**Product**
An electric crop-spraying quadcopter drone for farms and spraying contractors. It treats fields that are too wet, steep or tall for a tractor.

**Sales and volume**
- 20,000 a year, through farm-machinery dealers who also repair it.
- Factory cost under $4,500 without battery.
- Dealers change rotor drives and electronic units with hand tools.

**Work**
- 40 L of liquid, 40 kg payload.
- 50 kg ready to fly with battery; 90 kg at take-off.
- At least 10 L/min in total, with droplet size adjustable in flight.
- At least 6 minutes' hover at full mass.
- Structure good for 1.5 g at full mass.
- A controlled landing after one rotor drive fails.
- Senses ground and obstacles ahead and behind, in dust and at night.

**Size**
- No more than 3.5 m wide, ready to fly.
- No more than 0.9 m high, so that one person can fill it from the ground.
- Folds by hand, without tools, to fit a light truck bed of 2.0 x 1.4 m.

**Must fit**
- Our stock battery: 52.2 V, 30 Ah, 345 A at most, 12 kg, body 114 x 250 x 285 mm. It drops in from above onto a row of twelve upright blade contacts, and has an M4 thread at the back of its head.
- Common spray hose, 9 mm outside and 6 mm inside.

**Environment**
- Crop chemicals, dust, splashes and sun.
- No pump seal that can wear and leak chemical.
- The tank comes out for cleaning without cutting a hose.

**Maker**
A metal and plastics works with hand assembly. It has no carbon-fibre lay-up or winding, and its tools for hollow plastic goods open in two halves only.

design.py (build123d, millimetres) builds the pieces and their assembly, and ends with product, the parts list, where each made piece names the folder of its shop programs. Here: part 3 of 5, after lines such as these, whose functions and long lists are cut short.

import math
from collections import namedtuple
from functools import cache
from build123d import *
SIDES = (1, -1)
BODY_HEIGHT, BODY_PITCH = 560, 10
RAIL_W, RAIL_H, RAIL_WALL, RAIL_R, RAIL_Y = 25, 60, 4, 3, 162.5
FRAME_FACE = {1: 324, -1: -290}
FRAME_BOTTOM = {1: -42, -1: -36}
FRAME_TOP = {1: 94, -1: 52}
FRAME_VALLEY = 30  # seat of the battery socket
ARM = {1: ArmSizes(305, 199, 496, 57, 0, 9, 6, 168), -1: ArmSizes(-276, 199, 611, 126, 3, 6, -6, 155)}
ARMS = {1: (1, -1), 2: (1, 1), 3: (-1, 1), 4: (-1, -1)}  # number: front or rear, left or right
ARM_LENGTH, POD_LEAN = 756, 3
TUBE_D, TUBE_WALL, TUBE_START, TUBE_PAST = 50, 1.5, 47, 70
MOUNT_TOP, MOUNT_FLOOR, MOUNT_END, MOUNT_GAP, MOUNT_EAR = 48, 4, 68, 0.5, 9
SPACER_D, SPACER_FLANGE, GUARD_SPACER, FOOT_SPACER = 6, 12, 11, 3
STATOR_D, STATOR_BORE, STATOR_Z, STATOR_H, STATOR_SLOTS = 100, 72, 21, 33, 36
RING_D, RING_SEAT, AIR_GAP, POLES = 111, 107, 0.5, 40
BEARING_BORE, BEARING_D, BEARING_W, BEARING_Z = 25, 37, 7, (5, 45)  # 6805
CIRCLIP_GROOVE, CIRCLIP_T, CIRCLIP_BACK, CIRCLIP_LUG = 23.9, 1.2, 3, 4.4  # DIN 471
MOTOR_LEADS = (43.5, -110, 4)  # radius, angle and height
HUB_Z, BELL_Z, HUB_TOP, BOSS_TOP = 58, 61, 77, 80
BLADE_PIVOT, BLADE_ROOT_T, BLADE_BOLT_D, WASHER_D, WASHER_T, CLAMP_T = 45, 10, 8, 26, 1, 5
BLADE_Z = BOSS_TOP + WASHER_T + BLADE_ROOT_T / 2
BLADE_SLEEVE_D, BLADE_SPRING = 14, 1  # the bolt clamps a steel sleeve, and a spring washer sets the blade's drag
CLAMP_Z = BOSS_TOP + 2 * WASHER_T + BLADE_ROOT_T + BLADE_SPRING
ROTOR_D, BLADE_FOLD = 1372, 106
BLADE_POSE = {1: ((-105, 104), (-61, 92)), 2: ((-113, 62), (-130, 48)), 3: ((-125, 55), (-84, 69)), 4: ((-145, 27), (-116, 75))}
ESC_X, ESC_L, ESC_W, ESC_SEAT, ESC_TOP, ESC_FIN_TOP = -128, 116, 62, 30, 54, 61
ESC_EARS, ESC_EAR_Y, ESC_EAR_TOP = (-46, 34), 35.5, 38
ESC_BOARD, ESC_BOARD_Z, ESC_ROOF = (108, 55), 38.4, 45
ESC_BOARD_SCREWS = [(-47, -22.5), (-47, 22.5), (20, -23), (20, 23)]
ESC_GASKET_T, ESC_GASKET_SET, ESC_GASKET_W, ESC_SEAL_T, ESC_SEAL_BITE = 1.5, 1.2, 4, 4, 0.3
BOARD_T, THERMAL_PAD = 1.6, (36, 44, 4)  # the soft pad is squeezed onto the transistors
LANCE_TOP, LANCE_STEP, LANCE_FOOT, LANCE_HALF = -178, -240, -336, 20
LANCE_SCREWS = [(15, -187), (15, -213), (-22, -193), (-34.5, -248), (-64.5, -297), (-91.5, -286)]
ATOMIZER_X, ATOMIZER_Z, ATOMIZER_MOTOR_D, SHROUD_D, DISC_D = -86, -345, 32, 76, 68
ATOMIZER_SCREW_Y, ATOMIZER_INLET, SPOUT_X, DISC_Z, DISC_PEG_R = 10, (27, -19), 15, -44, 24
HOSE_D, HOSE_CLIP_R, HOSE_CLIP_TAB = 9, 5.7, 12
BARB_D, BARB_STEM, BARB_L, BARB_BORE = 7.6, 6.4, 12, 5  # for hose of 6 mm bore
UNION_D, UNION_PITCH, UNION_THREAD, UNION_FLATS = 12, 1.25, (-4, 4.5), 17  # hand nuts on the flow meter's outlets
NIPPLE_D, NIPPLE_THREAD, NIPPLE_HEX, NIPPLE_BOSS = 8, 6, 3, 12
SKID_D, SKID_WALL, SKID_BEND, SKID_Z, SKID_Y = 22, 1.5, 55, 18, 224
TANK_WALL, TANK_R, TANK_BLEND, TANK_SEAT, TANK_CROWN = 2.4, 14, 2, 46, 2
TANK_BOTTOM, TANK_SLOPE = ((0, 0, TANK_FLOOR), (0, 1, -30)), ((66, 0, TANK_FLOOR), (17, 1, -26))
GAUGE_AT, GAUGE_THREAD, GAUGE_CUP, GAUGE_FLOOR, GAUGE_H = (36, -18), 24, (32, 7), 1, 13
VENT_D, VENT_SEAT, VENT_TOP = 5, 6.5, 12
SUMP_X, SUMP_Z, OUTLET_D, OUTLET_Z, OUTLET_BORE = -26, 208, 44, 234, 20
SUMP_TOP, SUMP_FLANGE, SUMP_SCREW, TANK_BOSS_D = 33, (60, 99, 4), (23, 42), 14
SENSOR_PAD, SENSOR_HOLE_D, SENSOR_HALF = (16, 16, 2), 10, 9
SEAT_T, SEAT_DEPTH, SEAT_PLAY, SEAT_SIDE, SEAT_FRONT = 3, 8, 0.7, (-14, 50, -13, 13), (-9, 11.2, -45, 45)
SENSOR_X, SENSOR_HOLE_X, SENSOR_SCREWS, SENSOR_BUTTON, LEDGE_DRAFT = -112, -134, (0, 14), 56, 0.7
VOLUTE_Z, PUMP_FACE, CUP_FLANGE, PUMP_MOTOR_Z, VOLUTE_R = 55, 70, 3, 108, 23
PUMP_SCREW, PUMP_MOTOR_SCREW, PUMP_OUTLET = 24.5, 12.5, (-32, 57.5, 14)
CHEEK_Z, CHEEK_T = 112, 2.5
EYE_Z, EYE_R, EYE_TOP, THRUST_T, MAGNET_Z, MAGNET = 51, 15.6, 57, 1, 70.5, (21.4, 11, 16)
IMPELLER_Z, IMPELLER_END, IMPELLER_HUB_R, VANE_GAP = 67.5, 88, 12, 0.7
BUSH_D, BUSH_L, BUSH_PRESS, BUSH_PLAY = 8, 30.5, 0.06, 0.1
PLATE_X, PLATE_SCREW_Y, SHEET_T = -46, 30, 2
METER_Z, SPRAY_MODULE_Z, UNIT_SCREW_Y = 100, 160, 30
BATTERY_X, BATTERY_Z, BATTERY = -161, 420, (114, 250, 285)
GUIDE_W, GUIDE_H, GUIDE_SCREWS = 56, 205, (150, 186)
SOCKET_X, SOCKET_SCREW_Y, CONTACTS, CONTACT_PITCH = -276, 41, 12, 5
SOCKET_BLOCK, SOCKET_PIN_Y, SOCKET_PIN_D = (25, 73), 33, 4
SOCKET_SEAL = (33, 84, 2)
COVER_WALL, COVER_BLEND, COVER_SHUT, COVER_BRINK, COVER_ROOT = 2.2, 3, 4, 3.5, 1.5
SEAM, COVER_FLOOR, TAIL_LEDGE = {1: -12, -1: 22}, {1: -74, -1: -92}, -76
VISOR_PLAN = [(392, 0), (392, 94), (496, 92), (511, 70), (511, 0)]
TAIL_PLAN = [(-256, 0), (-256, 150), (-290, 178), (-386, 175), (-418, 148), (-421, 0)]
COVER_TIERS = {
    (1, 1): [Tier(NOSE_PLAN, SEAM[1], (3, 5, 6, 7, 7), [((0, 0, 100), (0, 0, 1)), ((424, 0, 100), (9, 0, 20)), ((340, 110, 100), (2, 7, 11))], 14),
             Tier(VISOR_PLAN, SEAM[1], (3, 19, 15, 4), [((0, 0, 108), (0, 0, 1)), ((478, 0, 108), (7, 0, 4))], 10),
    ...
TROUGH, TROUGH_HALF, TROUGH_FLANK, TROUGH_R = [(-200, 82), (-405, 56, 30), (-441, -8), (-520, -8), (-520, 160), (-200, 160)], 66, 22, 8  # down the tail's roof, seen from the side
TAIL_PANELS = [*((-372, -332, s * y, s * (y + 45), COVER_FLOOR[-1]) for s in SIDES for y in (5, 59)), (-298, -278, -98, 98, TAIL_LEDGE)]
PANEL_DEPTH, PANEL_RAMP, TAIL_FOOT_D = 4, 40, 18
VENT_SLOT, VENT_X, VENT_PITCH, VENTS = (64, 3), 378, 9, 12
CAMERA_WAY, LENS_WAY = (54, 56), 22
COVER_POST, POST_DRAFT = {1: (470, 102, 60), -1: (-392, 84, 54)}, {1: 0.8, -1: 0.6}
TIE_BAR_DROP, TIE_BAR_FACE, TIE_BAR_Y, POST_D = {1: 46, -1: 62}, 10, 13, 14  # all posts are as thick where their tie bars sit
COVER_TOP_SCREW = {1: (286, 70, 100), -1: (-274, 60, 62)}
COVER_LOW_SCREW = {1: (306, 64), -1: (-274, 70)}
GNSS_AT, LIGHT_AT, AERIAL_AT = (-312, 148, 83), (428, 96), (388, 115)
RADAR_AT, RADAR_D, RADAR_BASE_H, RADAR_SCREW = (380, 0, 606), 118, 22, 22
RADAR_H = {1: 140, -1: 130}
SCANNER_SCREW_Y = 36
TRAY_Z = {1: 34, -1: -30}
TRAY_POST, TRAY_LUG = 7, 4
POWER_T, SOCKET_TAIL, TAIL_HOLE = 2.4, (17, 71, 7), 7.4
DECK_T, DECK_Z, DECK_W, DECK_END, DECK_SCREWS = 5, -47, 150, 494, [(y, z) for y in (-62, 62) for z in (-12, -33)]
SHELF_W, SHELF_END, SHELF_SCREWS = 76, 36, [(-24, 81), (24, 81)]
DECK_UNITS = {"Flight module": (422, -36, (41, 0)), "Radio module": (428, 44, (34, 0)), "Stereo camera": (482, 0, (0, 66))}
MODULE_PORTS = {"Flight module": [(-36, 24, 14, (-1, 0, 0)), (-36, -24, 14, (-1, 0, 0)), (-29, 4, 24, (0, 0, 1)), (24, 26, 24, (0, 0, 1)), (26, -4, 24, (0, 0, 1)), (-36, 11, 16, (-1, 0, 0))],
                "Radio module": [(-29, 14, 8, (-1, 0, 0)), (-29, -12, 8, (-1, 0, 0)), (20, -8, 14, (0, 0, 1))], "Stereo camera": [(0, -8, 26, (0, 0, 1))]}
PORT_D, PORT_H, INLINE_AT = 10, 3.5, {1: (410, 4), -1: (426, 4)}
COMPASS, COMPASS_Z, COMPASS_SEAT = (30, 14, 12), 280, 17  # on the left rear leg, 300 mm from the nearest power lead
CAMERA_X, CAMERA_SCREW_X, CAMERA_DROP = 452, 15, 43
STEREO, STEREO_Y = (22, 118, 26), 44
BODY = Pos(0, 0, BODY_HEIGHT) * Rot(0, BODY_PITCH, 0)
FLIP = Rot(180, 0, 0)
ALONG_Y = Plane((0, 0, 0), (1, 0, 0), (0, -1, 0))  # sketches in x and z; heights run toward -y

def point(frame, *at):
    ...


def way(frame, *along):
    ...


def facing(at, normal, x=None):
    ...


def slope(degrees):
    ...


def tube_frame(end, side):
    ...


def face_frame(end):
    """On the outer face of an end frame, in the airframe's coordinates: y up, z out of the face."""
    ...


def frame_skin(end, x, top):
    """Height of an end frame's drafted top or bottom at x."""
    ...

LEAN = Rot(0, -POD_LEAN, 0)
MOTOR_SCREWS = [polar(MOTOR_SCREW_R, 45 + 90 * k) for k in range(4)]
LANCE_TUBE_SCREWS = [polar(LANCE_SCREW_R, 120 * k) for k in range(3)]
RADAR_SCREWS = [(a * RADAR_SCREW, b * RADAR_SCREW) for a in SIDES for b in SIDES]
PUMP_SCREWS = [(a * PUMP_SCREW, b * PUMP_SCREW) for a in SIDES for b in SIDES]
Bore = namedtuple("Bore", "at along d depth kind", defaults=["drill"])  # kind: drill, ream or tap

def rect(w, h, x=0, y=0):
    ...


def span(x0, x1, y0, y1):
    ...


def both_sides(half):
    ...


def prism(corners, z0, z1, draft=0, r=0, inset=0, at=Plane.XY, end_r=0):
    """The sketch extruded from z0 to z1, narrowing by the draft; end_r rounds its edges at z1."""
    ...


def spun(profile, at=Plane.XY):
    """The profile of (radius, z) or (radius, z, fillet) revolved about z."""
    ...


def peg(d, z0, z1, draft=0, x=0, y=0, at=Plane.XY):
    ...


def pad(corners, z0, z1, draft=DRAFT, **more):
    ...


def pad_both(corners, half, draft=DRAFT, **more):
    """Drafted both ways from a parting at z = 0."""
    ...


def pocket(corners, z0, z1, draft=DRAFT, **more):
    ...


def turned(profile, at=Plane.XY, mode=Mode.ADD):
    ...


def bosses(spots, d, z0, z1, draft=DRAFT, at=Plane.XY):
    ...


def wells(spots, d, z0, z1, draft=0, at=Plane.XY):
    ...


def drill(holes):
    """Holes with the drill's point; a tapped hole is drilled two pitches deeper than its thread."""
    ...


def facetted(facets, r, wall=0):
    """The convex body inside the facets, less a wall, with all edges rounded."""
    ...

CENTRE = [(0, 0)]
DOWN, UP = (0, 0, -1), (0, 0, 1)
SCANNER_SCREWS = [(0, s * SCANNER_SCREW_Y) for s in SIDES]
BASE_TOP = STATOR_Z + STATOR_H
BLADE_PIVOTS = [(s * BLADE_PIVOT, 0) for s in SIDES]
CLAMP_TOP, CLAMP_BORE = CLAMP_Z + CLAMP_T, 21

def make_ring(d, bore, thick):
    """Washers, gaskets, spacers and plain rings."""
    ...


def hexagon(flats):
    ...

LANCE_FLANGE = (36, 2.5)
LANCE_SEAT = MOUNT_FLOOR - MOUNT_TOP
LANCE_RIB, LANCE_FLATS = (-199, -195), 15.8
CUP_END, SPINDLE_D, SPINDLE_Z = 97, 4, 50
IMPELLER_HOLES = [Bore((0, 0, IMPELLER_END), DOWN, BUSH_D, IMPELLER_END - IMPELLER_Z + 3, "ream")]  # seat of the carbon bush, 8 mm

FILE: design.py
def make_pump_eye():
    """Inlet ring of a volute; its hub carries the spindle's other end and the impeller's thrust"""
    with BuildPart() as eye:
        turned([(9.8, EYE_Z), (EYE_R, EYE_Z), (EYE_R + 0.1, VOLUTE_Z), (9.5, VOLUTE_Z)])
        turned([(0, SPINDLE_Z - 2), (4.2, SPINDLE_Z - 2, 2), (4.4, VOLUTE_Z), (4.3, EYE_TOP), (0, EYE_TOP)])
        add([prism(span(3, 11, -1.1, 1.1), VOLUTE_Z, EYE_Z, 2, at=Rot(0, 0, 120 * k)) for k in range(3)])
        wells(CENTRE, SPINDLE_D + 0.15, EYE_TOP, SPINDLE_Z - 0.3, 0.5)
    return eye.part


def make_impeller(raw=False):
    """Six radial vanes, so that it serves either way round; they are open on both sides, which balances the thrust.

    Its hub is moulded through the keyed magnet and holds the carbon bush that runs on the spindle and the thrust washer"""
    back, r, core = PUMP_FACE - VANE_GAP, MAGNET[0] / 2, BUSH_D / 2 - 0.3
    with BuildPart() as impeller:
        turned([(core - 0.25, IMPELLER_Z), (IMPELLER_HUB_R, IMPELLER_Z), (IMPELLER_HUB_R - 0.05, back), (r + 0.1, back), (r, MAGNET_Z), (7, MAGNET_Z), (6.7, IMPELLER_END), (core, IMPELLER_END)])
        add([prism(span(8, 20.6, -1, 1), IMPELLER_Z, edge, 1, at=Rot(0, 0, 60 * k)) for k in range(6) for edge in (VOLUTE_Z + VANE_GAP, back)])
        add(make_impeller_magnet(), mode=Mode.SUBTRACT)
        if not raw:
            drill(IMPELLER_HOLES)
    return impeller.part


def make_pump_housing():
    z = PUMP_FACE + CUP_FLANGE
    with BuildPart() as housing:
        pad(rect(60, 60), z, z + 4, r=5.5)
        turned([(0, z), (27, z), (27, z + 4), (24.4, z + 4, 1.4), (23.5, PUMP_MOTOR_Z, 3), (0, PUMP_MOTOR_Z)])
        add([prism(span(22, 29, -1.2, 1.2), z + 3, PUMP_MOTOR_Z - 8, 1, at=Rot(0, 0, 90 * k)) for k in range(4)])
        add(spun([(0, z), (21.75, z), (21.2, PUMP_MOTOR_Z - 3, 1.4), (0, PUMP_MOTOR_Z - 3)]), mode=Mode.SUBTRACT)
        wells(CENTRE, 10, z, PUMP_MOTOR_Z)
        bosses(PUMP_SCREWS, 8, z, PUMP_FACE, 2)
        wells(PUMP_SCREWS, 4.3, PUMP_FACE, z + 4)
        wells([(s * PUMP_MOTOR_SCREW, 0) for s in SIDES], 3.4, z, PUMP_MOTOR_Z)
    return housing.part


CHEEK_SCREWS = [(s * PUMP_SCREW, PUMP_SCREW) for s in SIDES]


def make_pump_cheek():
    """Shields a pump; it stands on two of the pump's screws. y is up."""
    plan, inside = [(0, -50, 26), (57, 33, 8), (46, 44, 8), (-46, 44, 8), (-57, 33, 8)], CHEEK_Z - CHEEK_T
    with BuildPart() as cheek:
        pad(plan, CHEEK_Z, inside - 5)
        pocket(plan, inside - 5, inside, inset=1.8)
        bosses(CHEEK_SCREWS, 9.6, inside, PUMP_FACE + CUP_FLANGE + 4, 1)
        wells(CHEEK_SCREWS, 5.3, PUMP_FACE, CHEEK_Z, 0.6)
        wells(CENTRE, 43, CHEEK_Z, inside, 3)
    return cheek.part


METER_PLATE = both_sides([(19, 19, 6), (19, -10, 3), (42, -10, 5), (42, SPRAY_MODULE_Z + 14, 5)])
METER_PLATE_HOLES = [(s * y, z) for s in SIDES for y, z in ((PLATE_SCREW_Y, 0), (UNIT_SCREW_Y, METER_Z), (UNIT_SCREW_Y, SPRAY_MODULE_Z))]


def make_meter_plate():
    with BuildPart() as plate:
        pad(METER_PLATE, 0, SHEET_T, 0)
        wells(METER_PLATE_HOLES, 4.5, 0, SHEET_T)
    return plate.part


# ---------------------------------------------------------------- covers, radars and nose brackets

RADAR_SEAT = BODY.inverse() * Pos(*RADAR_AT)


def tier_body(tier, end, half, wall):
    """One tier of a cover, less a wall; it runs on past the seam."""
    facets = [((0, 0, SEAM[end] - half * 40), (0, 0, -half)), *tier.facets]
    for a, b, lean in zip(tier.plan, tier.plan[1:], tier.leans):
        out = Vector(a[1] - b[1], b[0] - a[0]).normalized() * end
        facets.append(((*a, tier.z), (out.X, out.Y, half * slope(lean))))
    return facetted(facets, tier.r, wall).split(Plane.XY.offset(SEAM[end] - half * (2 + wall)), Keep.TOP if half > 0 else Keep.BOTTOM)


def trough(wall):
    """Runs down the tail's roof and over its rear edge."""
    floor, flank = TROUGH_HALF + wall * slope(22.5), dict(inset=-wall, at=ALONG_Y)
    with BuildPart() as hollow:
        pad(TROUGH, -floor, floor, 0, **flank)
        for s in SIDES:
            pad(TROUGH, s * floor, s * (floor + TROUGH_FLANK), 45, **flank)
        fillet([edge for edge in hollow.edges() if abs(abs(edge.center().Y) - floor) < 0.01 and edge.center().Z < TROUGH[0][1] and edge.center().X > TROUGH[2][0]], TROUGH_R + wall)
    return hollow.part


def battery_well(wall):
    """The battery's head lies in it."""
    return prism(span(-310, -230, -70, 70), 80 - wall, COVER_TOP_SCREW[-1][2] - wall, 15, 14, -wall * slope(37.5), end_r=COVER_ROOT + wall)


@cache
def cover_body(end, half, wall=0):
    """The skin of the nose (end 1) or tail cover, above (half 1) or below the seam, less a wall.

    The nose has a visor down its middle, a hood over each arm's cable and a chin that steps back; the tail a trough in its roof and a panelled, stepped floor."""
    with BuildPart() as body:
        for tier in COVER_TIERS[end, half]:
            add(tier_body(tier, end, half, wall))
            if tier is not COVER_TIERS[end, half][0]:
                fillet([edge for edge in body.edges(Select.NEW) if edge.is_interior], COVER_BLEND + wall)
        if (end, half) == (-1, 1):
            for hollow in (trough(wall), battery_well(wall)):
                add(hollow, mode=Mode.SUBTRACT)
                fillet(body.edges(Select.NEW), COVER_BRINK - wall)
            x, y, z = GNSS_AT
            bosses([(x, s * y) for s in SIDES], 53 - 2 * wall, z - 38, z - wall, 3)
        if (end, half) == (1, 1):
            turned([(0, -36), (78 - wall, -36), (66 - wall, 4 - wall), (0, 4 - wall)], RADAR_SEAT)  # collar of the radar
            fillet([edge for edge in body.edges(Select.NEW) if edge.is_interior], COVER_ROOT + wall)
        if (end, half) == (-1, -1):
            x, y, _ = COVER_POST[-1]
            for s in SIDES * (not wall):  # the feet are the ends of the posts
                turned([(0, 60), (TAIL_FOOT_D / 2 + 1, 60), (TAIL_FOOT_D / 2, 0, 1.2), (0, 0)], Pos(x, s * y, COVER_FLOOR[-1]))
            for *panel, z in TAIL_PANELS:
                hollow = prism(span(*panel), z - 1 + wall, z + PANEL_DEPTH + wall, PANEL_RAMP, 8, -wall * slope(45 - PANEL_RAMP / 2), end_r=COVER_ROOT + wall)
                add(hollow, mode=Mode.SUBTRACT)
                fillet(body.edges(Select.NEW), COVER_BRINK - wall)
    return body.part


def cover_openings(end, half):
    """Where frame, forks and cables pass: each is open toward the seam."""
    if end < 0:
        ways = [(span(-297, -230, -210, 210), FRAME_TOP[-1] - 0.3 if half > 0 else FRAME_BOTTOM[-1] + 0.3), *((span(-356, -230, s * 108, s * 210), 46 if half > 0 else -38) for s in SIDES)]
    elif half > 0:
        ways = [(span(100, 212, -210, 210), 120), (span(100, 272, -156, 156), 120), *((span(100, 378, s * 128, s * 210), 46) for s in SIDES)]
    else:
        ways = [(span(260, 329, -210, 210), FRAME_BOTTOM[1]), *((span(260, 378, s * 120, s * 210), -24) for s in SIDES)]
    return [prism(corners, SEAM[end] - half, z, COVER_SHUT, 12) for corners, z in ways]


def lens_ways():
    """The stereo camera looks out through two flared holes in the visor."""
    return [peg(LENS_WAY, VISOR_PLAN[-1][0] - 5, VISOR_PLAN[-1][0] + 12, -10, s * STEREO_Y, DECK_Z + DECK_T + STEREO[2] / 2, Plane.YZ) for s in SIDES]


def camera_way():
    """The pilot's camera hangs through the chin."""
    return prism(rect(*CAMERA_WAY, CAMERA_X - 4), COVER_FLOOR[1] - 1, COVER_FLOOR[1] + 8, COVER_SHUT, 6)


def pry_notch(end):
    """In the rim of a bottom cover"""
    return prism(rect(10, 14, (VISOR_PLAN if end > 0 else TAIL_PLAN)[-1][0]), SEAM[end], SEAM[end] - 0.6, 10)

def make_cover(end, half):
    seam, meet = SEAM[end], COVER_POST[end][2]
    posts = [(COVER_POST[end][0], s * COVER_POST[end][1]) for s in SIDES]
    x, y = (COVER_TOP_SCREW if half > 0 else COVER_LOW_SCREW)[end][:2]
    fixings, seat = [(x, s * y) for s in SIDES], frame_skin(end, x, half > 0) + half * 0.1
    with BuildPart() as cover:
        add(cover_body(end, half))
        inside = [peg(7 if half > 0 else POST_D, meet, meet + half * 160, -POST_DRAFT[end], *p) for p in posts] + [peg(13, seat, seat + half * 60, -1, *p) for p in fixings]
        add(cover_body(end, half, COVER_WALL).cut(*inside), mode=Mode.SUBTRACT)
        split(bisect_by=Plane.XY.offset(seam), keep=Keep.TOP if half > 0 else Keep.BOTTOM)
        add(cover_openings(end, half), mode=Mode.SUBTRACT)
        if (end, half) == (1, -1):
            bosses(fixings, 12.6, seat, seat - 2, -1)  # the screws' bosses stand proud of the rim and bear on the frame
        wells(fixings, 9, seat + half * 2.5, seat + half * 60, -1)
        wells(fixings, 4.5, seat, seat + half * 3)
        if half > 0:
            wells(posts, 2.9, meet, meet + 14, 0.6)
        else:
            bosses(posts, POST_D, meet, seam, -POST_DRAFT[end])
            wells(posts, 10, meet - 3, meet - 160, -POST_DRAFT[end])
            wells(posts, 3.8, meet, meet - 4)
            add(pry_notch(end), mode=Mode.SUBTRACT)
        if (end, half) == (-1, 1):
            pocket(rect(27, 76, SOCKET_X), 57, 66, COVER_SHUT, r=5)
            wells([(GNSS_AT[0], s * GNSS_AT[1]) for s in SIDES], 10.4, 70, 90)
        if (end, half) == (1, 1):
            wells(CENTRE, RADAR_D + 7.5, 5, 0, 12, RADAR_SEAT)
        if (end, half) == (1, -1):
            add(camera_way(), mode=Mode.SUBTRACT)
            add([prism(rect(*VENT_SLOT, VENT_X, (k - (VENTS - 1) / 2) * VENT_PITCH), COVER_FLOOR[1] - 1, COVER_FLOOR[1] + 4, COVER_SHUT, 1) for k in range(VENTS)], mode=Mode.SUBTRACT)
            add(lens_ways(), mode=Mode.SUBTRACT)
            wells([(p[0], s * p[1]) for p in (LIGHT_AT, AERIAL_AT) for s in SIDES], 10.4, COVER_FLOOR[1] + 5, COVER_FLOOR[1] - 1)
    return cover.part


SOCKET_SEAL_PLAN = [[(x, y, r) for x, y in rect(w, h)] for w, h, r in ((*SOCKET_SEAL[:2], 11), (SOCKET_BLOCK[0] - 0.6, SOCKET_BLOCK[1] - 0.6, 4.7))]


def make_socket_seal():
    """Bonded to the tail's roof; it closes round the battery socket."""
    with BuildPart() as seal:
        pad(SOCKET_SEAL_PLAN[0], 0, SOCKET_SEAL[2], 0)
        pocket(SOCKET_SEAL_PLAN[1], 0, SOCKET_SEAL[2], 0)
    return seal.part


def make_tie_bar():
    """Slid onto a cover's post and cemented; an arm's cable is tied to it"""
    with BuildPart() as bar:
        bosses(CENTRE, 2 * TIE_BAR_FACE - 0.5, -4, 4, 1)
        pad(span(TIE_BAR_FACE - 3, TIE_BAR_FACE, -TIE_BAR_Y - 9, TIE_BAR_Y + 9), -4, 4, 1, r=1)
        for s in SIDES:
            pad(rect(5, 2.5, TIE_BAR_FACE - 3.5, s * (TIE_BAR_Y + 7.5)), -4, 4, 1, r=1)
        wells(CENTRE, POST_D + 2 * (TIE_BAR_DROP[-1] + 4) * slope(POST_DRAFT[-1]) + 0.1, -4, 4, POST_DRAFT[-1])
    return bar.part


def radome_screws():
    """Through the radome's skirt into the base's lugs: z points outward."""
    return [Rot(0, 0, 120 * k + 60) * facing((RADAR_D / 2 - 0.1, 0, RADAR_BASE_H + 6), (1, 0, 0)) for k in range(3)]


def radome_holes(d):
    return [Bore(at.position, way(at, *DOWN), d, 9) for at in radome_screws()]


def make_radar_base(raw=False):
    r, h = RADAR_D / 2, RADAR_BASE_H
    with BuildPart() as base:
        turned([(0, 0), (r - 0.5, 0, 2), (r, h), (r - 2.4, h), (r - 2.5, h + 2), (r - 3.7, h + 2), (r - 4, 3, 1), (0, 3)])
        lugs = spun([(r - 8.7, 2), (r - 2.4, 2), (r - 2.4, h), (r - 2.55, h + 11), (r - 8.35, h + 11)])
        for turn in (Rot(0, 0, 120 * k + 60) for k in range(3)):
            add(lugs & prism(rect(20, 11, r), 2, h + 11, 1, at=turn))
            pocket(rect(3.6, 6.4, r - 4.6), 0, h - 1.5, 0.7, r=1, at=turn)
        wells(SCANNER_SCREWS + RADAR_SCREWS, 4.5, 0, 3)
        wells(CENTRE, 16, 0, 3)
        if not raw:
            drill(radome_holes(2.3))
    return base.part


def make_radome(end, raw=False):
    r, h, top = RADAR_D / 2, RADAR_BASE_H, RADAR_H[end]
    with BuildPart() as radome:
        turned([(r - 2.2, h), (r, h), (r, h + 2), (r - 3, top, 7), (0, top), (0, top - 2.2), (r - 5.2, top - 2.2, 5)])
        if end < 0:
            bosses(SCANNER_SCREWS, 9, top - 1, top - 13, 1)
            wells(SCANNER_SCREWS, 3.3, top, top - 11)
        if not raw:
            drill(radome_holes(3.2))
    return radome.part


BEND_R = 7.5
DECK_FOOT_TOP, SHELF_FOOT_LOW = -5, 73
DECK_HOLES = [*((x + s * dx, y + s * dy) for x, y, (dx, dy) in DECK_UNITS.values() for s in SIDES), *((CAMERA_X + s * CAMERA_SCREW_X, 0) for s in SIDES)]
DECK_WINDOW, DECK_WALL, DECK_KEEL = rect(28, 80, 363), 3, -60
DECK_BORES = [*(Bore((x, y, DECK_Z + DECK_T), DOWN, 3, DECK_T + 1.5, "tap") for x, y in DECK_HOLES), *(Bore((FRAME_FACE[1], y, z), (1, 0, 0), 4.5, DECK_T + 1) for y, z in DECK_SCREWS)]


def make_nose_deck(raw=False):
    """Carries the modules and cameras; two deep webs keep its first mode well over the blades' 80 Hz"""
    x, top, half = FRAME_FACE[1], DECK_Z + DECK_T, DECK_W / 2
    web = [(x - 1, DECK_FOOT_TOP), (x + DECK_T + 1, DECK_FOOT_TOP), (x + 28, top + 6, 10), (DECK_END - 26, top + 2), (DECK_END - 26, DECK_Z - 3), (x + 70, DECK_KEEL), (x + 14, DECK_KEEL), (x - 1, DECK_Z)]
    with BuildPart() as deck:
        pad(span(x - 1, DECK_END, -half, half), top, top - DECK_WALL, 1)
        pad(span(x - 1, x + DECK_T + 0.2, -half, half), top, DECK_FOOT_TOP, 0.6)
        for s in SIDES:
            add([prism(span(x - 2, DECK_END, s * (half - DECK_WALL - 0.5), s * half), top, z, 1) & prism(web, -half, half, at=ALONG_Y) for z in (DECK_FOOT_TOP, DECK_KEEL)])
        bosses(DECK_HOLES[:-2], 8, top - 1, DECK_Z, 5)
        for spot in DECK_HOLES[-2:]:
            pad(rect(8, 46, *spot), top - 1, DECK_Z, 5, r=3)  # seats of the camera
        split(bisect_by=Plane.YZ.offset(x))
        pocket(DECK_WINDOW, DECK_Z, top, 3, r=8)
        if not raw:
            drill(DECK_BORES)
    return deck.part


def deck_foot(z):
    """Thickness of the deck's drafted foot at that height."""
    return DECK_T + 0.2 - (z - DECK_Z - DECK_T) * slope(0.6)


def shelf_corner():
    """x, from the radar's axis, at which the level top of its shelf meets the front frame's face."""
    return -(RADAR_SEAT.position.X - FRAME_FACE[1]) / math.cos(math.radians(BODY_PITCH))


def make_radar_shelf():
    # Holds the radar level on the sloping frame
    face, t = RADAR_SEAT.inverse() * face_frame(1), DECK_T
    low, low_in = point(face, 0, SHELF_FOOT_LOW, 0), point(face, 0, SHELF_FOOT_LOW, t)
    inner = shelf_corner() + t * slope((90 - BODY_PITCH) / 2)
    with BuildPart() as shelf:
        pad([(low.X, low.Z), (shelf_corner(), 0, BEND_R + t), (SHELF_END, 0), (SHELF_END, -t), (inner, -t, BEND_R), (low_in.X, low_in.Z)], -SHELF_W / 2, SHELF_W / 2, 0, at=ALONG_Y)
        wells(SHELF_SCREWS, 4.5, -1, t + 1, at=face)
        wells(RADAR_SCREWS, 4, 0, -t)
        wells(CENTRE, 18, 0, -t)
        for s in SIDES:
            pocket(rect(12, 16, 0, s * SHELF_W / 2), 0, -t, 0, r=4)
    return shelf.part


# ---------------------------------------------------------------- bought parts

HEADS = {"ISO4762": {2.5: (4.5, 2.5), 3: (5.5, 3), 4: (7, 4), 5: (8.5, 5), 6: (10, 6)}, "ISO7380": {3: (5.7, 1.65), 4: (7.6, 2.2), 5: (9.5, 2.75), 6: (10.5, 3.3)},
         "TAPPING": {2.9: (5.5, 2.4), 3.5: (6.6, 2.9), 4.2: (8, 3.5)}}
NUTS = {"ISO10511 M4": (4, 7, 3.2, 5), "ISO7040 M5": (5, 8, 4.7, 6.2), "ISO7040 M6": (6, 10, 5.2, 7.2), "ISO7040 M8": (8, 13, 6.8, 9.2), "ISO4035 M10x1": (10, 16, 5, 5), "M18x1": (18, 24, 4, 4)}


def make_screw(name):
    kind, size = name.split()
    d, length = map(float, size.lstrip("M").split("x"))
    head, high = HEADS[kind][d]
    tip = [(0.1 * d, -length), (d / 2, 0.8 * d - length)] if kind == "TAPPING" else [(0.38 * d, -length), (d / 2, 0.12 * d - length)]
    crown = [(head / 2, 0.9 * high), (0.45 * head, high)] if kind == "ISO4762" else [(head / 2, 0.35 * high), (0.27 * head, high)]
    with BuildPart() as screw:
        turned([(0, -length), *tip, (d / 2, 0), (head / 2, 0), *crown, (0, high)])
        pocket(hexagon((0.8 if kind == "ISO4762" else 0.6) * d), high, 0.45 * high, 0)
    return screw.part


def make_spacer(length):
    """Takes a screw's pull where it passes rubber or foam; z = 0 is the end that bears on metal."""
    with BuildPart() as spacer:
        turned([(2.1, 0), (SPACER_D / 2, 0), (SPACER_D / 2, length - 1), (SPACER_FLANGE / 2, length - 1), (SPACER_FLANGE / 2, length), (2.1, length)])
    return spacer.part


def make_nut(name):
    d, flats, body, high = NUTS[name]
    with BuildPart() as nut:
        pad(hexagon(flats), 0, body, 0)
        bosses(CENTRE, 0.93 * flats, 0, high, 0)
        wells(CENTRE, d, 0, high)
    return nut.part


def make_dowel(d, length):
    with BuildPart() as dowel:
        Cylinder(d / 2, length, align=(Align.CENTER, Align.CENTER, Align.MIN))
        chamfer(dowel.edges().filter_by(GeomType.CIRCLE), min(d, length) / 10)
    return dowel.part


def make_circlip(d, groove, thick, mouth):
    with BuildPart() as clip:
        add(make_ring(d, groove, thick))
        pocket(span(0, d, -mouth / 2, mouth / 2), 0, thick, 0)
    return clip.part


def make_shaft_circlip():
    r = CIRCLIP_GROOVE / 2
    with BuildPart() as clip:
        bosses([(-0.6, 0)], 2 * (r + CIRCLIP_BACK - 0.6), 0, CIRCLIP_T, 0)
        add(peg(2 * (r + CIRCLIP_LUG), 0, CIRCLIP_T) & prism(span(0, 2 * r, -5.5, 5.5), 0, CIRCLIP_T))
        wells(CENTRE, CIRCLIP_GROOVE, 0, CIRCLIP_T)
        wells([(r + 1.9, s * 3.2) for s in SIDES], 2, 0, CIRCLIP_T)
        pocket(span(0, 2 * r, -1, 1), 0, CIRCLIP_T, 0)
    return clip.part


def make_blade_spring():
    """A conical washer, drawn 0.2 taller than it sits"""
    r, thick, high = BLADE_SLEEVE_D / 2 + 0.2, 0.4, BLADE_SPRING + 0.2
    with BuildPart() as washer:
        turned([(r, 0), (WASHER_D / 2 - 1, thick - high), (WASHER_D / 2 - 1, -high), (r, -thick)])
    return washer.part


def make_block(w, h, thick):
    with BuildPart() as block:
        pad(rect(w, h), 0, thick, 0, r=2)
    return block.part


def make_stator():
    r = STATOR_D / 2
    with BuildPart() as stator:
        turned(span(STATOR_BORE / 2, r, STATOR_Z, BASE_TOP))
        turns = [Rot(0, 0, 360 * k / STATOR_SLOTS) for k in range(STATOR_SLOTS)]
        add([prism(span(r - 2, r + 1, -1, 1), STATOR_Z, BASE_TOP, at=t * Rot(0, 0, 180 / STATOR_SLOTS)) for t in turns], mode=Mode.SUBTRACT)
        add([prism(span(39.5, 47.5, -3, 3), STATOR_Z - 3.5, BASE_TOP + 3.5, at=t) for t in turns])
        pad(rect(6, 17, MOTOR_LEADS[0]), STATOR_Z - 2, MOTOR_LEADS[2], 0, r=2.5, at=Rot(0, 0, MOTOR_LEADS[1]))  # potted joint of the three leads
    return stator.part


def make_magnet_ring():
    bore = STATOR_D / 2 + AIR_GAP
    with BuildPart() as ring:
        turned([(bore, STATOR_Z), (RING_SEAT / 2, STATOR_Z), (RING_SEAT / 2, STATOR_Z - 2), (RING_D / 2, STATOR_Z - 2), (RING_D / 2, BELL_Z), (RING_SEAT / 2, BELL_Z), (RING_SEAT / 2, BASE_TOP), (bore, BASE_TOP)])
        add([prism(span(bore - 1, RING_SEAT / 2 - 0.3, -0.7, 0.7), STATOR_Z, BASE_TOP, at=Rot(0, 0, 360 * (k + 0.5) / POLES)) for k in range(POLES)], mode=Mode.SUBTRACT)
    return ring.part


def make_detector():
    """z = 0 is the tube's axis; the stem goes through its wall."""
    with BuildPart() as detector:
        pad(rect(26, 12), TUBE_D / 2 - 2, TUBE_D / 2 + 5, 0, r=3)
        wells(CENTRE, TUBE_D, -20, 20, at=Plane.YZ)
        bosses(CENTRE, 7.9, TUBE_D / 2 - 3, TUBE_D / 2 + 1, 0)
    return detector.part


def make_compass():
    """z = 0 is the leg's axis, x runs down it."""
    length, width, high = COMPASS
    with BuildPart() as compass:
        pad(rect(length, width), SKID_D / 2 - 3, SKID_D / 2 + high, 0, r=2)
        wells(CENTRE, SKID_D, -length, length, at=Plane.YZ)
        wells(CENTRE, 4.3, 0, COMPASS_SEAT)
        wells(CENTRE, 9, COMPASS_SEAT, SKID_D / 2 + high)
    return compass.part


def make_small_motor(d, length, screws):
    """Case of a sealed brushless motor; its face is z = 0 and its shaft points to -z."""
    with BuildPart() as motor:
        turned([(2.55, 0), (d / 2, 0), (d / 2, length, 3), (0, length), (0, length - 6), (2.55, length - 6)])
        wells(screws, 3, 0, 7)
    return motor.part


def make_atomizer_motor():
    with BuildPart() as motor:
        add(make_small_motor(ATOMIZER_MOTOR_D, 40, [(0, s * ATOMIZER_SCREW_Y) for s in SIDES]))
        add(peg(40, 32.9, 35.5) - prism(rect(26, 26), 30, 40, r=7), mode=Mode.SUBTRACT)
    return motor.part


def make_small_shaft(inside, out, flat, tap=0):
    with BuildPart() as shaft:
        bosses(CENTRE, 5, inside, -out, 0)
        pocket(span(2, 4, -3, 3), -out, flat - out, 0)
        if tap:
            wells(CENTRE, tap, -out, 8 - out)
    return shaft.part


def make_drive_magnet():
    with BuildPart() as ring:
        turned([(14, 75), (19, 75), (19, 102), (0, 102), (0, CUP_END + 1), (14, CUP_END + 1)])
        add(peg(4.98, 90, 103) - prism(span(2, 4, -3, 3), 90, 103), mode=Mode.SUBTRACT)
    return ring.part


def make_impeller_magnet():
    d, bore, high = MAGNET
    with BuildPart() as ring:
        turned(span(bore / 2, d / 2, MAGNET_Z, MAGNET_Z + high))
        pocket(rect(bore + 1.6, 3), MAGNET_Z, MAGNET_Z + high, 0)
    return ring.part


def barb(at):
    """A hose tail with two teeth, standing on z = 0."""
    crest, stem = BARB_D / 2, BARB_STEM / 2
    teeth = [p for z in (BARB_L - 7, BARB_L - 3.5) for p in ((stem, z), (crest, z), (crest, z + 1))]
    return spun([(BARB_BORE / 2, -2), (stem, -2), *teeth, (stem - 0.2, BARB_L), (BARB_BORE / 2, BARB_L)], at)


def make_hose_nipple():
    with BuildPart() as nipple:
        pad(hexagon(10), -NIPPLE_HEX, 0, 0)
        bosses(CENTRE, NIPPLE_D, -NIPPLE_HEX, -NIPPLE_HEX - NIPPLE_THREAD, 0)
        wells(CENTRE, BARB_BORE, 0, -NIPPLE_HEX - NIPPLE_THREAD)
        add(barb(Pos()))
    return nipple.part


def make_hose_clamp():
    """An ear clamp, drawn with the end of the hose that it squeezes onto a tail."""
    with BuildPart() as clamp:
        turned([(BARB_D / 2, 1), (5.4, 1), (5.4, 8), (5, 8), (HOSE_D / 2, BARB_L), (BARB_D / 2, BARB_L)])
        pad(span(4.6, 7.8, -2, 2), 1.5, 7.5, 0, r=1)
    return clamp.part


def make_union_nut():
    """Undone by hand before the tank is lifted out; drawn with the end of the hose that it squeezes onto the tail."""
    start, end = UNION_THREAD
    with BuildPart() as nut:
        pad(hexagon(UNION_FLATS), start, BARB_L - 4, 0, r=2)
        bosses(CENTRE, UNION_FLATS - 1, BARB_L - 4, BARB_L, 30)
        wells(CENTRE, UNION_D, start, end)
        wells(CENTRE, BARB_D, end, BARB_L)
    return nut.part


VALVE_TAILS = [Pos(0, 0, 6), Pos(0, 0, -57) * FLIP]  # inlet and outlet


def make_valve():
    """z = 0 is the lance's underside; the shells close round its neck."""
    r = BARB_BORE / 2
    with BuildPart() as valve:
        turned([(r, 6), (14, 6), (14, 3.1), (9, 3.1), (9, -0.1), (14, -0.1), (14, -34, 2), (9, -36), (9, -44), (11, -45), (11, -57, 1), (r, -57)])
        pad(span(-26, -8, -10, 10), -20, -46, 0, r=4)
        add(prism(rect(20, 20), -0.1, 3.1, r=3) - peg(BARB_BORE, -1, 4))
        add([barb(at) for at in VALVE_TAILS])
    return valve.part


METER_PORT_IN, METER_PORT_OUT = (PUMP_OUTLET[1], -25, 32), (77, 12, 18)


def meter_tails(s):
    return [facing((s * x, y, z), out, UP) for (x, y, z), out in ((METER_PORT_IN, (0, -1, 0)), (METER_PORT_OUT, (s, 0, 0)))]


def make_flow_meter():
    """z = 0 lies on the plate, y is up. Each channel runs from an inlet below to an outlet at the side."""
    x, y, z = METER_PORT_IN
    with BuildPart() as meter:
        pad(rect(144, 52), 0, 38, 2, r=10)
        add([prism(rect(3, 44, rib), 38, 40) for rib in range(-40, 41, 10)])
        for s in SIDES:
            bosses(CENTRE, UNION_D, UNION_THREAD[0] - 3, UNION_THREAD[1], 0, meter_tails(s)[1])
            wells([(s * x, z)], BARB_BORE, -14, 1 - y, 0, ALONG_Y)
            wells([(s * x, METER_PORT_OUT[1])], 6, 14, 35.5)
            wells([METER_PORT_OUT[1:]], BARB_BORE, s * x, s * (METER_PORT_OUT[0] + 1), 0, Plane.YZ)
            add([barb(at) for at in meter_tails(s)])
        wells([(s * UNIT_SCREW_Y, 0) for s in SIDES], 4, 0, 8)
    return meter.part


def make_spray_module():
    with BuildPart() as module:
        pad(rect(120, 44), 0, 24, 2, r=6)
        add([prism(rect(2, 36, x), 24, 26) for x in range(-48, 49, 8)])
        wells([(s * UNIT_SCREW_Y, 0) for s in SIDES], 4, 0, 8)
    return module.part


TANK_BOSS_THREAD, TANK_BOSS_FOOT = 9, (40, 7.5)


def make_tank_boss():
    """Its long foot is hot-plate welded under the tank's floor, which rises toward +y"""
    at, normal = TANK_BOTTOM
    with BuildPart() as boss:
        bosses(CENTRE, TANK_BOSS_D - 1, 0, 15, 0)
        pad(rect(TANK_BOSS_D, TANK_BOSS_FOOT[0]), TANK_BOSS_FOOT[1], 15, 0, r=6)
        split(bisect_by=Plane(Vector(at) - Vector(0, SUMP_SCREW[1], SUMP_Z + SUMP_TOP), z_dir=normal))
        wells(CENTRE, 5, 0, TANK_BOSS_THREAD)
    return boss.part


def make_vent_valve():
    """Lets air into the tank as it empties, and no liquid out"""
    r = VENT_D / 2
    with BuildPart() as valve:
        turned([(0.4, -4), (1.2, -4), (3, 2), (3, VENT_SEAT - 1), (5, VENT_SEAT - 1), (5, VENT_SEAT), (r, VENT_SEAT), (r, VENT_TOP), (r + 0.4, VENT_TOP), (r - 0.3, VENT_TOP + 2),
                (1.7, VENT_TOP + 2), (1.7, 2)])
    return valve.part


def make_hose_clip():
    """z runs along the hose, x out of the wall."""
    with BuildPart() as clip:
        bosses([(HOSE_CLIP_R, 0)], 2 * HOSE_CLIP_R, -5, 5, 0)
        pad(span(0, 2.4, -HOSE_CLIP_TAB - 5, 0), -5, 5, 0)
        wells([(HOSE_CLIP_R, 0)], HOSE_D, -5, 5)
        wells([(-HOSE_CLIP_TAB, 0)], 4.3, 0, 2.4, at=Plane.YZ)
    return clip.part


def make_lead_grommet():
    r = SENSOR_HOLE_D / 2
    with BuildPart() as grommet:
        turned(span(r - 1.5, r + 1.5, -RAIL_WALL - 1.2, 1.2))
        turned(span(r, r + 2, -RAIL_WALL, 0), mode=Mode.SUBTRACT)
    return grommet.part


def make_gauge_cup():
    with BuildPart() as cup:
        bosses(CENTRE, GAUGE_CUP[0], 0, GAUGE_CUP[1], 5)
        wells(CENTRE, GAUGE_THREAD, GAUGE_FLOOR, GAUGE_CUP[1])
    return cup.part


def make_level_gauge():
    """Screwed by hand into a cup on the tank's floor; it senses through the wall."""
    with BuildPart() as gauge:
        turned([(0, GAUGE_FLOOR + 0.5), (GAUGE_THREAD / 2, GAUGE_FLOOR + 0.5), (GAUGE_THREAD / 2, GAUGE_CUP[1]), (15, GAUGE_CUP[1]), (14, GAUGE_H, 2), (0, GAUGE_H)])
    return gauge.part


def make_module(name, length, width, high):
    """A sealed module with a finned lid and two screw lugs."""
    dx, dy = DECK_UNITS[name][2]
    with BuildPart() as module:
        pad(rect(length, width), 0, high, 0, r=5)
        pad(rect(2 * dx + 9, 2 * dy + 9), 0, 3, 0, r=4)
        wells([(s * dx, s * dy) for s in SIDES], 3.4, 0, 3)
        add([peg(PORT_D, -1, PORT_H, at=facing(at, out)) for *at, out in MODULE_PORTS[name]])
        if dx:
            add([prism(rect(length - 12, 1.6, 0, y), high, high + 3) for y in range(8 - width // 2, width // 2 - 5, 6)])
        else:
            bosses([(s * STEREO_Y, high / 2) for s in SIDES], 20, length / 2, length / 2 + 12, 5, Plane.YZ)
            wells([(s * STEREO_Y, high / 2) for s in SIDES], 14, length / 2 + 12, length / 2 + 10, 30, Plane.YZ)
    return module.part


def make_camera_yoke():
    """Hangs under the deck; the tilt motor is in its left cheek."""
    with BuildPart() as yoke:
        pad(rect(2 * CAMERA_SCREW_X + 10, 50), 0, -3, 0, r=5)
        for s in SIDES:
            pad([(-12, -2), (12, -2), (12, -CAMERA_DROP - 12, 11), (-12, -CAMERA_DROP - 12, 11)], s * 17, s * 25, 0, at=ALONG_Y)
        wells([(0, -CAMERA_DROP)], 8.1, -22, 22, at=ALONG_Y)
        wells([(s * CAMERA_SCREW_X, 0) for s in SIDES], 3.4, 0, -3)
    return yoke.part


def make_camera_head():
    with BuildPart() as head:
        pad(rect(34, 32), -16.8, 16.8, 0, r=10, at=ALONG_Y)
        bosses(CENTRE, 8, -21.8, 21.8, 0, ALONG_Y)
        turned([(0, 15), (11, 15), (11, 25), (8, 25), (7, 23), (0, 23)], Plane.YZ)
    return head.part


def make_scanner_motor():
    with BuildPart() as motor:
        turned([(0, -3), (7.5, -3), (7.5, 0), (24, 0), (24, 24), (5.05, 24), (5.05, 8), (0, 8)])
        pad(rect(14, 2 * SCANNER_SCREW_Y + 12), 0, 8, 0, r=5)
        wells(SCANNER_SCREWS, 4, 0, 8)
    return motor.part


def make_scanner_array():
    with BuildPart() as array:
        turned([(0, 8), (5, 8), (5, 25), (30, 25), (30, 28), (0, 28)])
        pad(rect(14, 84), 28, 112, 0, r=2)
        add([prism(rect(6, 70, y, 72), 7, 7.6, at=Plane.YZ) for y in range(-30, 31, 12)])
    return array.part


def make_studded(profile):
    """A round unit on a hollow M10 x 1 stud, which points to -z."""
    with BuildPart() as unit:
        turned([(0, -10), (5, -10), (5, 0), *profile])
    return unit.part


def make_spotlight():
    with BuildPart() as light:
        add(make_studded([(11, 0), (11, 6), (0, 6)]))
        pad(rect(46, 24, 0, 17), -16, 18, -4, r=8, at=Plane.YZ)
        wells([(s * 11, 17) for s in SIDES], 18, 18, 15, 30, Plane.YZ)
    return light.part


CONTACT_YS = [(k - (CONTACTS - 1) / 2) * CONTACT_PITCH for k in range(CONTACTS)]
SOCKET_TOP, STAPLE = 63, (20, 10, 3, 4)  # the staple's span, height, wire and bend radius
STAPLE_X = SOCKET_X - 9
PACK_CATCH_X, PACK_CATCH_Z = STAPLE_X - STAPLE[2] / 2 - 0.2, 104  # seat and screw of the battery's catch
PACK_CATCH_T, PACK_CATCH_FOOT, PACK_CATCH_HALF, PACK_CATCH_BARB, PACK_CATCH_ROOT, PACK_CATCH_OPEN = 2.6, 3, 6, 2.6, -7, 7
PACK_CATCH_FRAME = BODY * Pos(PACK_CATCH_X, 0, PACK_CATCH_Z) * Location(Plane.XZ)
PACK_CATCH_HOLES = [Bore((-PACK_CATCH_FOOT, 0, 0), (1, 0, 0), 4.5, PACK_CATCH_FOOT + 1)]
PACK_INSERT = Bore(point(Pos(-BATTERY_X, 0, -BATTERY_Z) * PACK_CATCH_FRAME, 0, 0, 0), way(BODY, 1, 0, 0), 4, 7, "tap")


def make_battery_socket():
    """Upright blade contacts on a block; the tails at its back are soldered into the power board."""
    width, high, d, bend = STAPLE
    with BuildPart() as socket:
        pad(rect(27, 92, SOCKET_X), FRAME_VALLEY, FRAME_VALLEY + 6, 0, r=2)
        pad(rect(*SOCKET_BLOCK, SOCKET_X), FRAME_VALLEY, SOCKET_TOP, 0, r=5)
        add([prism([(SOCKET_X - 3, SOCKET_TOP), (SOCKET_X + 9, SOCKET_TOP), (SOCKET_X + 9, 80, 3), (SOCKET_X - 3, 80, 3)], y - 0.6, y + 0.6, at=ALONG_Y) for y in CONTACT_YS])
        for s in SIDES:
            turned([(0, SOCKET_TOP), (SOCKET_PIN_D / 2, SOCKET_TOP), (SOCKET_PIN_D / 2, 80), (0.8, 83), (0, 83)], Pos(SOCKET_X + 3, s * SOCKET_PIN_Y))  # guide pin
            tail = (s * SOCKET_TAIL[0], TRAY_Z[-1] + SOCKET_TAIL[1])
            pad(rect(26, 12, *tail), SOCKET_X, FRAME_FACE[-1] - TRAY_POST, 0, at=Plane.YZ)
            bosses([tail], SOCKET_TAIL[2], SOCKET_X, FRAME_FACE[-1] - TRAY_POST - POWER_T - 2, 0, Plane.YZ)
        wells([(SOCKET_X, s * SOCKET_SCREW_Y) for s in SIDES], 4.5, 0, FRAME_VALLEY + 6)
        with BuildLine(Plane.YZ.offset(STAPLE_X)) as path:  # moulded-in staple for the battery's catch
            FilletPolyline((-width / 2, SOCKET_TOP - 1), (-width / 2, SOCKET_TOP + high), (width / 2, SOCKET_TOP + high), (width / 2, SOCKET_TOP - 1), radius=bend)
        with BuildSketch(Plane.XY.offset(SOCKET_TOP - 1)), Locations((STAPLE_X, -width / 2)):
            Circle(d / 2)
        sweep(path=path.line)
    return socket.part


def make_battery():
    """z = 0 is its foot. The head overhangs the socket; grooves in its ends run on the guides' rails."""
    thick, wide, high = BATTERY
    airframe = Pos(BATTERY_X, 0, BATTERY_Z).inverse() * BODY
    with BuildPart() as battery:
        pad(rect(thick, wide), 0, high, 0, r=12)
        chamfer(battery.edges().group_by(Axis.Z)[-1], 6)
        pad([(-294, 65), (-215, 65), (-150, 95), (-150, 122, 6), (-275, 108, 10), (-294, 92, 6)], -62, 62, 0, at=airframe * Location(ALONG_Y))
        pad(both_sides([(78, high - 2), (62, high + 46, 14)]), -12, 12, 0, at=Plane.YZ)  # handle
        pocket(both_sides([(56, high + 8, 3), (49, high + 33, 6)]), -12, 12, 0, at=Plane.YZ)
        bosses([(32, 0)], 18, high, high + 2, 10)  # power button
        add([prism(rect(4.2, 12, x, s * wide / 2), 0, GUIDE_H) for x in (-18, 18) for s in SIDES], mode=Mode.SUBTRACT)
        add([prism(rect(4, 14, s * thick / 2, y), 20, high - 70) for y in range(-88, 89, 22) for s in SIDES], mode=Mode.SUBTRACT)
        add([prism(rect(40, 40, x, y), 0, 3, 10, 4) for x in (-23, 23) for y in (-69, -23, 23, 69)], mode=Mode.SUBTRACT)
        add([prism(span(SOCKET_X - 5, SOCKET_X + 14, y - 0.6, y + 0.6), 60, 83, at=airframe) for y in CONTACT_YS], mode=Mode.SUBTRACT)
        add([prism(rect(19, SOCKET_PIN_D + 0.4, SOCKET_X + 4.5, s * SOCKET_PIN_Y), 60, 85, at=airframe) for s in SIDES], mode=Mode.SUBTRACT)
        pocket(rect(9, 26, STAPLE_X + 1), 60, 78, 0, at=airframe)
        pad(span(PACK_CATCH_X, PACK_CATCH_X + 16, -10, 10), 90, PACK_CATCH_Z + 7, 0, r=2, at=airframe)
        pocket(span(-300, PACK_CATCH_X, -PACK_CATCH_HALF - 0.2, PACK_CATCH_HALF + 0.2), 60, 120, 0, at=airframe)  # keeps the catch from turning
        drill([PACK_INSERT])
    return battery.part


def make_battery_catch(raw=False):
    """Hangs from its screw on the pack's head; y is up. Its ramp rides over the socket's staple and its tooth springs in under it; a finger under the tab frees it"""
    tooth, back = SOCKET_TOP + STAPLE[1] - STAPLE[2] / 2 - 0.3 - PACK_CATCH_Z, -PACK_CATCH_T
    tab = [(back, tooth + 8, 1.2), (-12, tooth + 11, 1), (-12.7, tooth + 8.5, 1), (back, tooth + 5.3, 1.2)]
    with BuildPart() as catch:
        pad_both([(0, 6), (-PACK_CATCH_FOOT, 6, 1), (-PACK_CATCH_FOOT, PACK_CATCH_ROOT + 2), (back, PACK_CATCH_ROOT), *tab, (back, tooth - 6.7, 1), (-0.6, tooth - 6.7),
                  (PACK_CATCH_BARB, tooth - 0.8), (PACK_CATCH_BARB, tooth), (0, tooth, 0.8)], PACK_CATCH_HALF, 0.6)
        if not raw:
            drill(PACK_CATCH_HOLES)
    return catch.part


SENSOR_H = TANK_SEAT - SEAT_T - RAIL_H / 2 - SENSOR_PAD[2] + 0.3  # the tank's seat sinks that far into the pad


def make_load_sensor():
    with BuildPart() as sensor:
        pad([(-8, 0), (22, 0), (24, 2), (SENSOR_BUTTON + 8, 2), (SENSOR_BUTTON + 8, 10.5), (24, 10.5), (22, 8), (-8, 8)], -SENSOR_HALF, SENSOR_HALF, 0, at=ALONG_Y)
        wells([(x, 6.25) for x in (32, 42)], 4, -SENSOR_HALF, SENSOR_HALF, at=ALONG_Y)
        pad(rect(*SENSOR_PAD[:2], SENSOR_BUTTON), 10.5, SENSOR_H, 0, r=2)
        wells([(x, 0) for x in SENSOR_SCREWS], 4.5, 0, 8)
    return sensor.part


# ---------------------------------------------------------------- putting it together

PLACES, BODIES, NAMED = {}, {"frame": []}, {}
JOINS, JOINTS, STOPS, DRIVES, FOLLOWERS, LIMBS = [], [], [], [], [], []


def put(piece, at, body="frame"):
    """Places one copy and gives its name."""
    PLACES.setdefault(piece, []).append(at)
    name = f"{piece}-{len(PLACES[piece])}"
    BODIES.setdefault(body, []).append(name)
    return name


def step(steps, names, toward, travel=60):
    steps.append({"put": list(names), "from": toward, "travel": travel})


def fit(steps, piece, at, body="frame", come=UP, travel=60):
    """Places a copy, or several side by side, in a step of their own; they come along their own axes."""
    places = at if isinstance(at, list) else [at]
    names = [put(piece, p, body) for p in places]
    step(steps, names, way(places[0], *come), travel)
    return names if isinstance(at, list) else names[0]


def group(steps, name, inner, toward, travel=150, then=()):
    """What is built aside comes in as one; then: further moves on its way out."""
    steps.append({"group": name, "steps": inner})
    if then:
        steps.append({"put": ["@" + name], "path": [Vector(toward) * travel, *then]})
    else:
        step(steps, ["@" + name], toward, travel)


def spots(frame, places, z, turn=Pos()):
    return [frame * Pos(x, y, z) * turn for x, y in places]


def hinge(name, on, moves, frame, **more):
    JOINTS.append({"name": name, "type": "hinge", "on": on, "moves": moves, "at": frame.position, "axis": way(frame, *UP), **more})


def drive(joint, by, rated, peak, rpm):
    DRIVES.append({"joint": joint, "by": by, "rated": rated, "peak": peak, "speed": 6 * rpm})


def clamp_hose(steps, name, tail, at, body="frame"):
    """An ear clamp on the hose tail of that copy, or on a nipple of its own."""
    tail = tail or fit(steps, "Hose nipple", at, body, travel=20)
    JOINS.append([fit(steps, "Hose clamp", at, body, travel=15), tail, "crimp"])
    NAMED[name] = port(tail, "fitting", at, (0, 0, BARB_L), UP)


def pod_frame(n):
    return tube_frame(*ARMS[n]) * Pos(ARM_LENGTH, 0, 0) * LEAN


def motor_frame(n, lower):
    return pod_frame(n) * Rot(180 * lower, 0, 0) * Pos(0, 0, MOUNT_TOP)


def controller_frame(n, lower):
    return tube_frame(*ARMS[n]) * Pos(ARM_LENGTH + ESC_X, 0, 0) * Rot(-90 if lower else 90, 0, 0)


def rotor_hand(n, lower):
    """Rotor 1 turns counterclockwise; its neighbours and the one under it turn the other way."""
    return (-1) ** (n + lower + 1)


def wrapped(angle):
    return (angle + 180) % 360 - 180


def rotor_pose(n, lower):
    end, side = ARMS[n]
    first, second = BLADE_POSE[n][lower]
    lag = wrapped(first - second - 180) / 2
    return first - lag - side * ARM[end].heading, (lag, -lag)


def rotor_frame(n, lower):
    return motor_frame(n, lower) * Rot(0, 0, (-1) ** lower * rotor_pose(n, lower)[0])

def build_motor(steps, n, lower):
    """A motor on its half of the mount, built aside."""
    number, arm = n + 4 * lower, f"arm {n}"
    rotor, still, turning = f"rotor {number}", motor_frame(n, lower), rotor_frame(n, lower)
    own, up = [], way(still, *UP)
    base = fit(own, "Motor base", still, arm)
    rings = []
    for z in reversed(BEARING_Z):
        rings.append((put("Bearing outer ring", still * Pos(0, 0, z), arm), put("Bearing inner ring", still * Pos(0, 0, z), rotor)))
        step(own, rings[-1], -up)
        if z == BEARING_Z[1]:
            for piece, body in (("Bearing spacer", arm), ("Shaft spacer", rotor)):
                fit(own, piece, still * Pos(0, 0, BEARING_Z[0] + BEARING_W), body, DOWN)
    stator = NAMED["stator", n, lower] = fit(own, "Stator", still, arm)
    parts = []
    bell = NAMED["bell", n, lower] = fit(parts, "Motor bell", turning, rotor)
    shaft, magnets = (fit(parts, piece, turning, rotor, DOWN) for piece in ("Motor shaft", "Magnet ring"))
    JOINS.append([fit(parts, "Circlip", turning * Pos(0, 0, HUB_TOP), rotor, travel=20), shaft, "snap"])
    group(own, f"bell {number}", parts, up, 80)
    JOINS.extend([[fit(own, "Circlip", turning * Pos(0, 0, BEARING_Z[0] - CIRCLIP_T), rotor, DOWN, 20), shaft, "snap"], [stator, base, "glue"], [shaft, bell, "press"], [magnets, bell, "glue"],
                  *([outer, base, how] for (outer, _), how in zip(rings, ("press", "glue")))])
    saddle = tube_frame(*ARMS[n]) * Pos(ARM_LENGTH, 0, 0) * Rot(0, 180 * lower, 0)
    mount = NAMED["mount", n, lower] = put("Motor mount", saddle, arm)
    step(own, [mount], -up)
    fit(own, "Screw M5x12", spots(still, MOTOR_SCREWS, -MOUNT_FLOOR, FLIP), arm, travel=20)
    if lower and ARMS[n][0] < 0:
        flange = pod_frame(n) * Rot(0, 0, 180)
        fit(own, "Lance tube", flange, arm, travel=220)
        fit(own, "Screw M3x6", spots(flange, LANCE_TUBE_SCREWS, LANCE_SEAT + LANCE_FLANGE[1]), arm)
    group(steps, f"motor {number}", own, way(saddle, *UP), 60)
    hinge(rotor, arm, rotor, pod_frame(n) * Pos(0, 0, (-1) ** lower * (MOUNT_TOP + STATOR_Z)))
    drive(rotor, [stator, magnets], 8, 16, 2400)  # 0.2 N m an ampere: 40 A without end, 80 A at most


def build_propeller(steps, n, lower):
    number = n + 4 * lower
    rotor, hub = f"rotor {number}", rotor_frame(n, lower)
    angle, lags = rotor_pose(n, lower)
    fit(steps, "Fan disc", hub, rotor)
    fit(steps, "Blade sleeve", spots(hub, BLADE_PIVOTS, BOSS_TOP), rotor)
    washers = fit(steps, "Blade washer", spots(hub, BLADE_PIVOTS, BOSS_TOP), rotor)
    blades = []
    for k, lag in enumerate(lags):
        root = pod_frame(n) * Rot(0, 0, angle + 180 * k) * Pos(BLADE_PIVOT, 0, (-1) ** lower * (MOUNT_TOP + BLADE_Z)) * Rot(0, 0, lag)
        name = f"blade {number}{'ab'[k]}"
        blades.append(fit(steps, "Blade CCW" if rotor_hand(n, lower) > 0 else "Blade CW", root, name, DOWN if lower else UP, 30))
        hinge(name, rotor, name, root, range=[-BLADE_FOLD - lag, BLADE_FOLD - lag], holds_by=[washers[k], blades[k]])
    fit(steps, "Blade washer", spots(hub, BLADE_PIVOTS, CLAMP_Z - BLADE_SPRING - WASHER_T), rotor, travel=30)
    fit(steps, "Blade spring", spots(hub, BLADE_PIVOTS, CLAMP_Z), rotor, travel=30)
    clamp = fit(steps, "Blade clamp", hub, rotor)
    JOINS.extend([bolt, NAMED["bell", n, lower], "glue"] for bolt in fit(steps, "Blade bolt", spots(hub, BLADE_PIVOTS, CLAMP_TOP), rotor))  # thread locker
    if not (lower and ARMS[n][0] < 0):
        JOINS.append([fit(steps, "Hub cap", hub * Pos(0, 0, CLAMP_TOP), rotor), clamp, "press"])


def build_controllers(steps, n):
    arm, frames = f"arm {n}", [controller_frame(n, lower) for lower in (0, 1)]
    for at in frames:
        bracket = fit(steps, "Controller bracket", at, arm)
        JOINS.append([fit(steps, "Controller gasket", at * Pos(0, 0, ESC_SEAT - ESC_GASKET_SET), arm), bracket, "glue"])
    for lower, at in enumerate(frames):
        own = []
        case = fit(own, "Controller case", at, arm)
        lens = fit(own, "Red lens" if ARMS[n][0] > 0 else "Green lens", at * facing((0.2 - ESC_L / 2, 0, 42), (-1, 0, slope(1)), (slope(1), 0, 1)), arm)
        heat = fit(own, "Thermal pad", at * Pos(-4, 0, ESC_ROOF - THERMAL_PAD[2]), arm, DOWN)
        NAMED["controller", n, lower] = fit(own, "Controller board", at * Pos(0, 0, ESC_BOARD_Z), arm, DOWN)
        fit(own, "Screw M3x6", spots(at, ESC_BOARD_SCREWS, ESC_BOARD_Z, FLIP), arm)
        seal = fit(own, "Controller seal", at * Location(Plane.YZ.offset(ESC_L / 2 - ESC_SEAL_T)), arm, travel=20)
        JOINS.extend([[lens, case, "glue"], [heat, case, "glue"], [seal, case, "glue"]])
        group(steps, f"controller {n + 4 * lower}", own, way(at, *UP), 60)
    for at in frames:
        fit(steps, "Screw M4x75", spots(at, [(x, ESC_EAR_Y) for x in ESC_EARS], ESC_EAR_TOP), arm, travel=100)


def build_lance(steps, n):
    arm, pod, name = f"arm {n}", pod_frame(n), f"atomizer {n - 2}"
    face, own = pod * Pos(ATOMIZER_X, 0, ATOMIZER_Z), []
    fit(steps, "Lance nut", pod * Pos(0, 0, LANCE_TOP), arm, DOWN)
    fit(steps, "Thin nut M18", pod * Pos(0, 0, LANCE_RIB[0]) * FLIP, arm)
    fit(steps, "Lance shell right", pod, arm, (0, -1, 0))
    motor = [put("Atomizer motor", face, arm), put("Atomizer shaft", face, name)]
    step(own, motor, way(pod, *UP))
    fit(own, "Atomizer housing", face, arm, DOWN)
    clamp_hose(own, ("spout", n), None, face * facing((ATOMIZER_INLET[0] + NIPPLE_HEX, 0, ATOMIZER_INLET[1]), (1, 0, 0), (0, 1, 0)), arm)
    fit(own, "Screw M3x8", spots(face, [(0, s * ATOMIZER_SCREW_Y) for s in SIDES], -3, FLIP), arm)
    discs = []
    lower = fit(discs, "Lower disc", face * Pos(0, 0, DISC_Z), name)
    upper = fit(discs, "Upper disc", face * Pos(0, 0, DISC_Z + 3.5), name)
    group(own, f"discs {n - 2}", discs, way(pod, *DOWN), 40)
    fit(own, "Screw M2.5x8", face * Pos(0, 0, DISC_Z) * FLIP, name)
    group(steps, name, own, way(pod, 0, 1, 0), 80)
    own, seat = [], pod * Pos(0, 0, LANCE_STEP)
    valve = fit(own, "Spray valve", seat, arm)
    for end, tail in zip(("valve inlet", "valve outlet"), VALVE_TAILS):
        clamp_hose(own, (end, n), valve, seat * tail, arm)
    group(steps, f"valve {n - 2}", own, way(pod, 0, 1, 0), 60)
    fit(steps, "Lance shell left", pod, arm, (0, 1, 0))
    NAMED["lance screws", n] = fit(steps, "Tapping screw 2.9x13", [pod * facing((x, 3, z), (0, 1, 0)) for x, z in LANCE_SCREWS], arm)[0]
    JOINS.append([upper, lower, "weld"])  # ultrasonic, on the ribs
    NAMED["atomizer", n], NAMED["valve", n] = motor[0], valve
    hinge(name, arm, name, face)
    drive(name, motor, 0.06, 0.15, 14000)  # its driver limits the current: 85 um drops up to 2 L/min, 240 um at 6 L/min and 5000 rpm
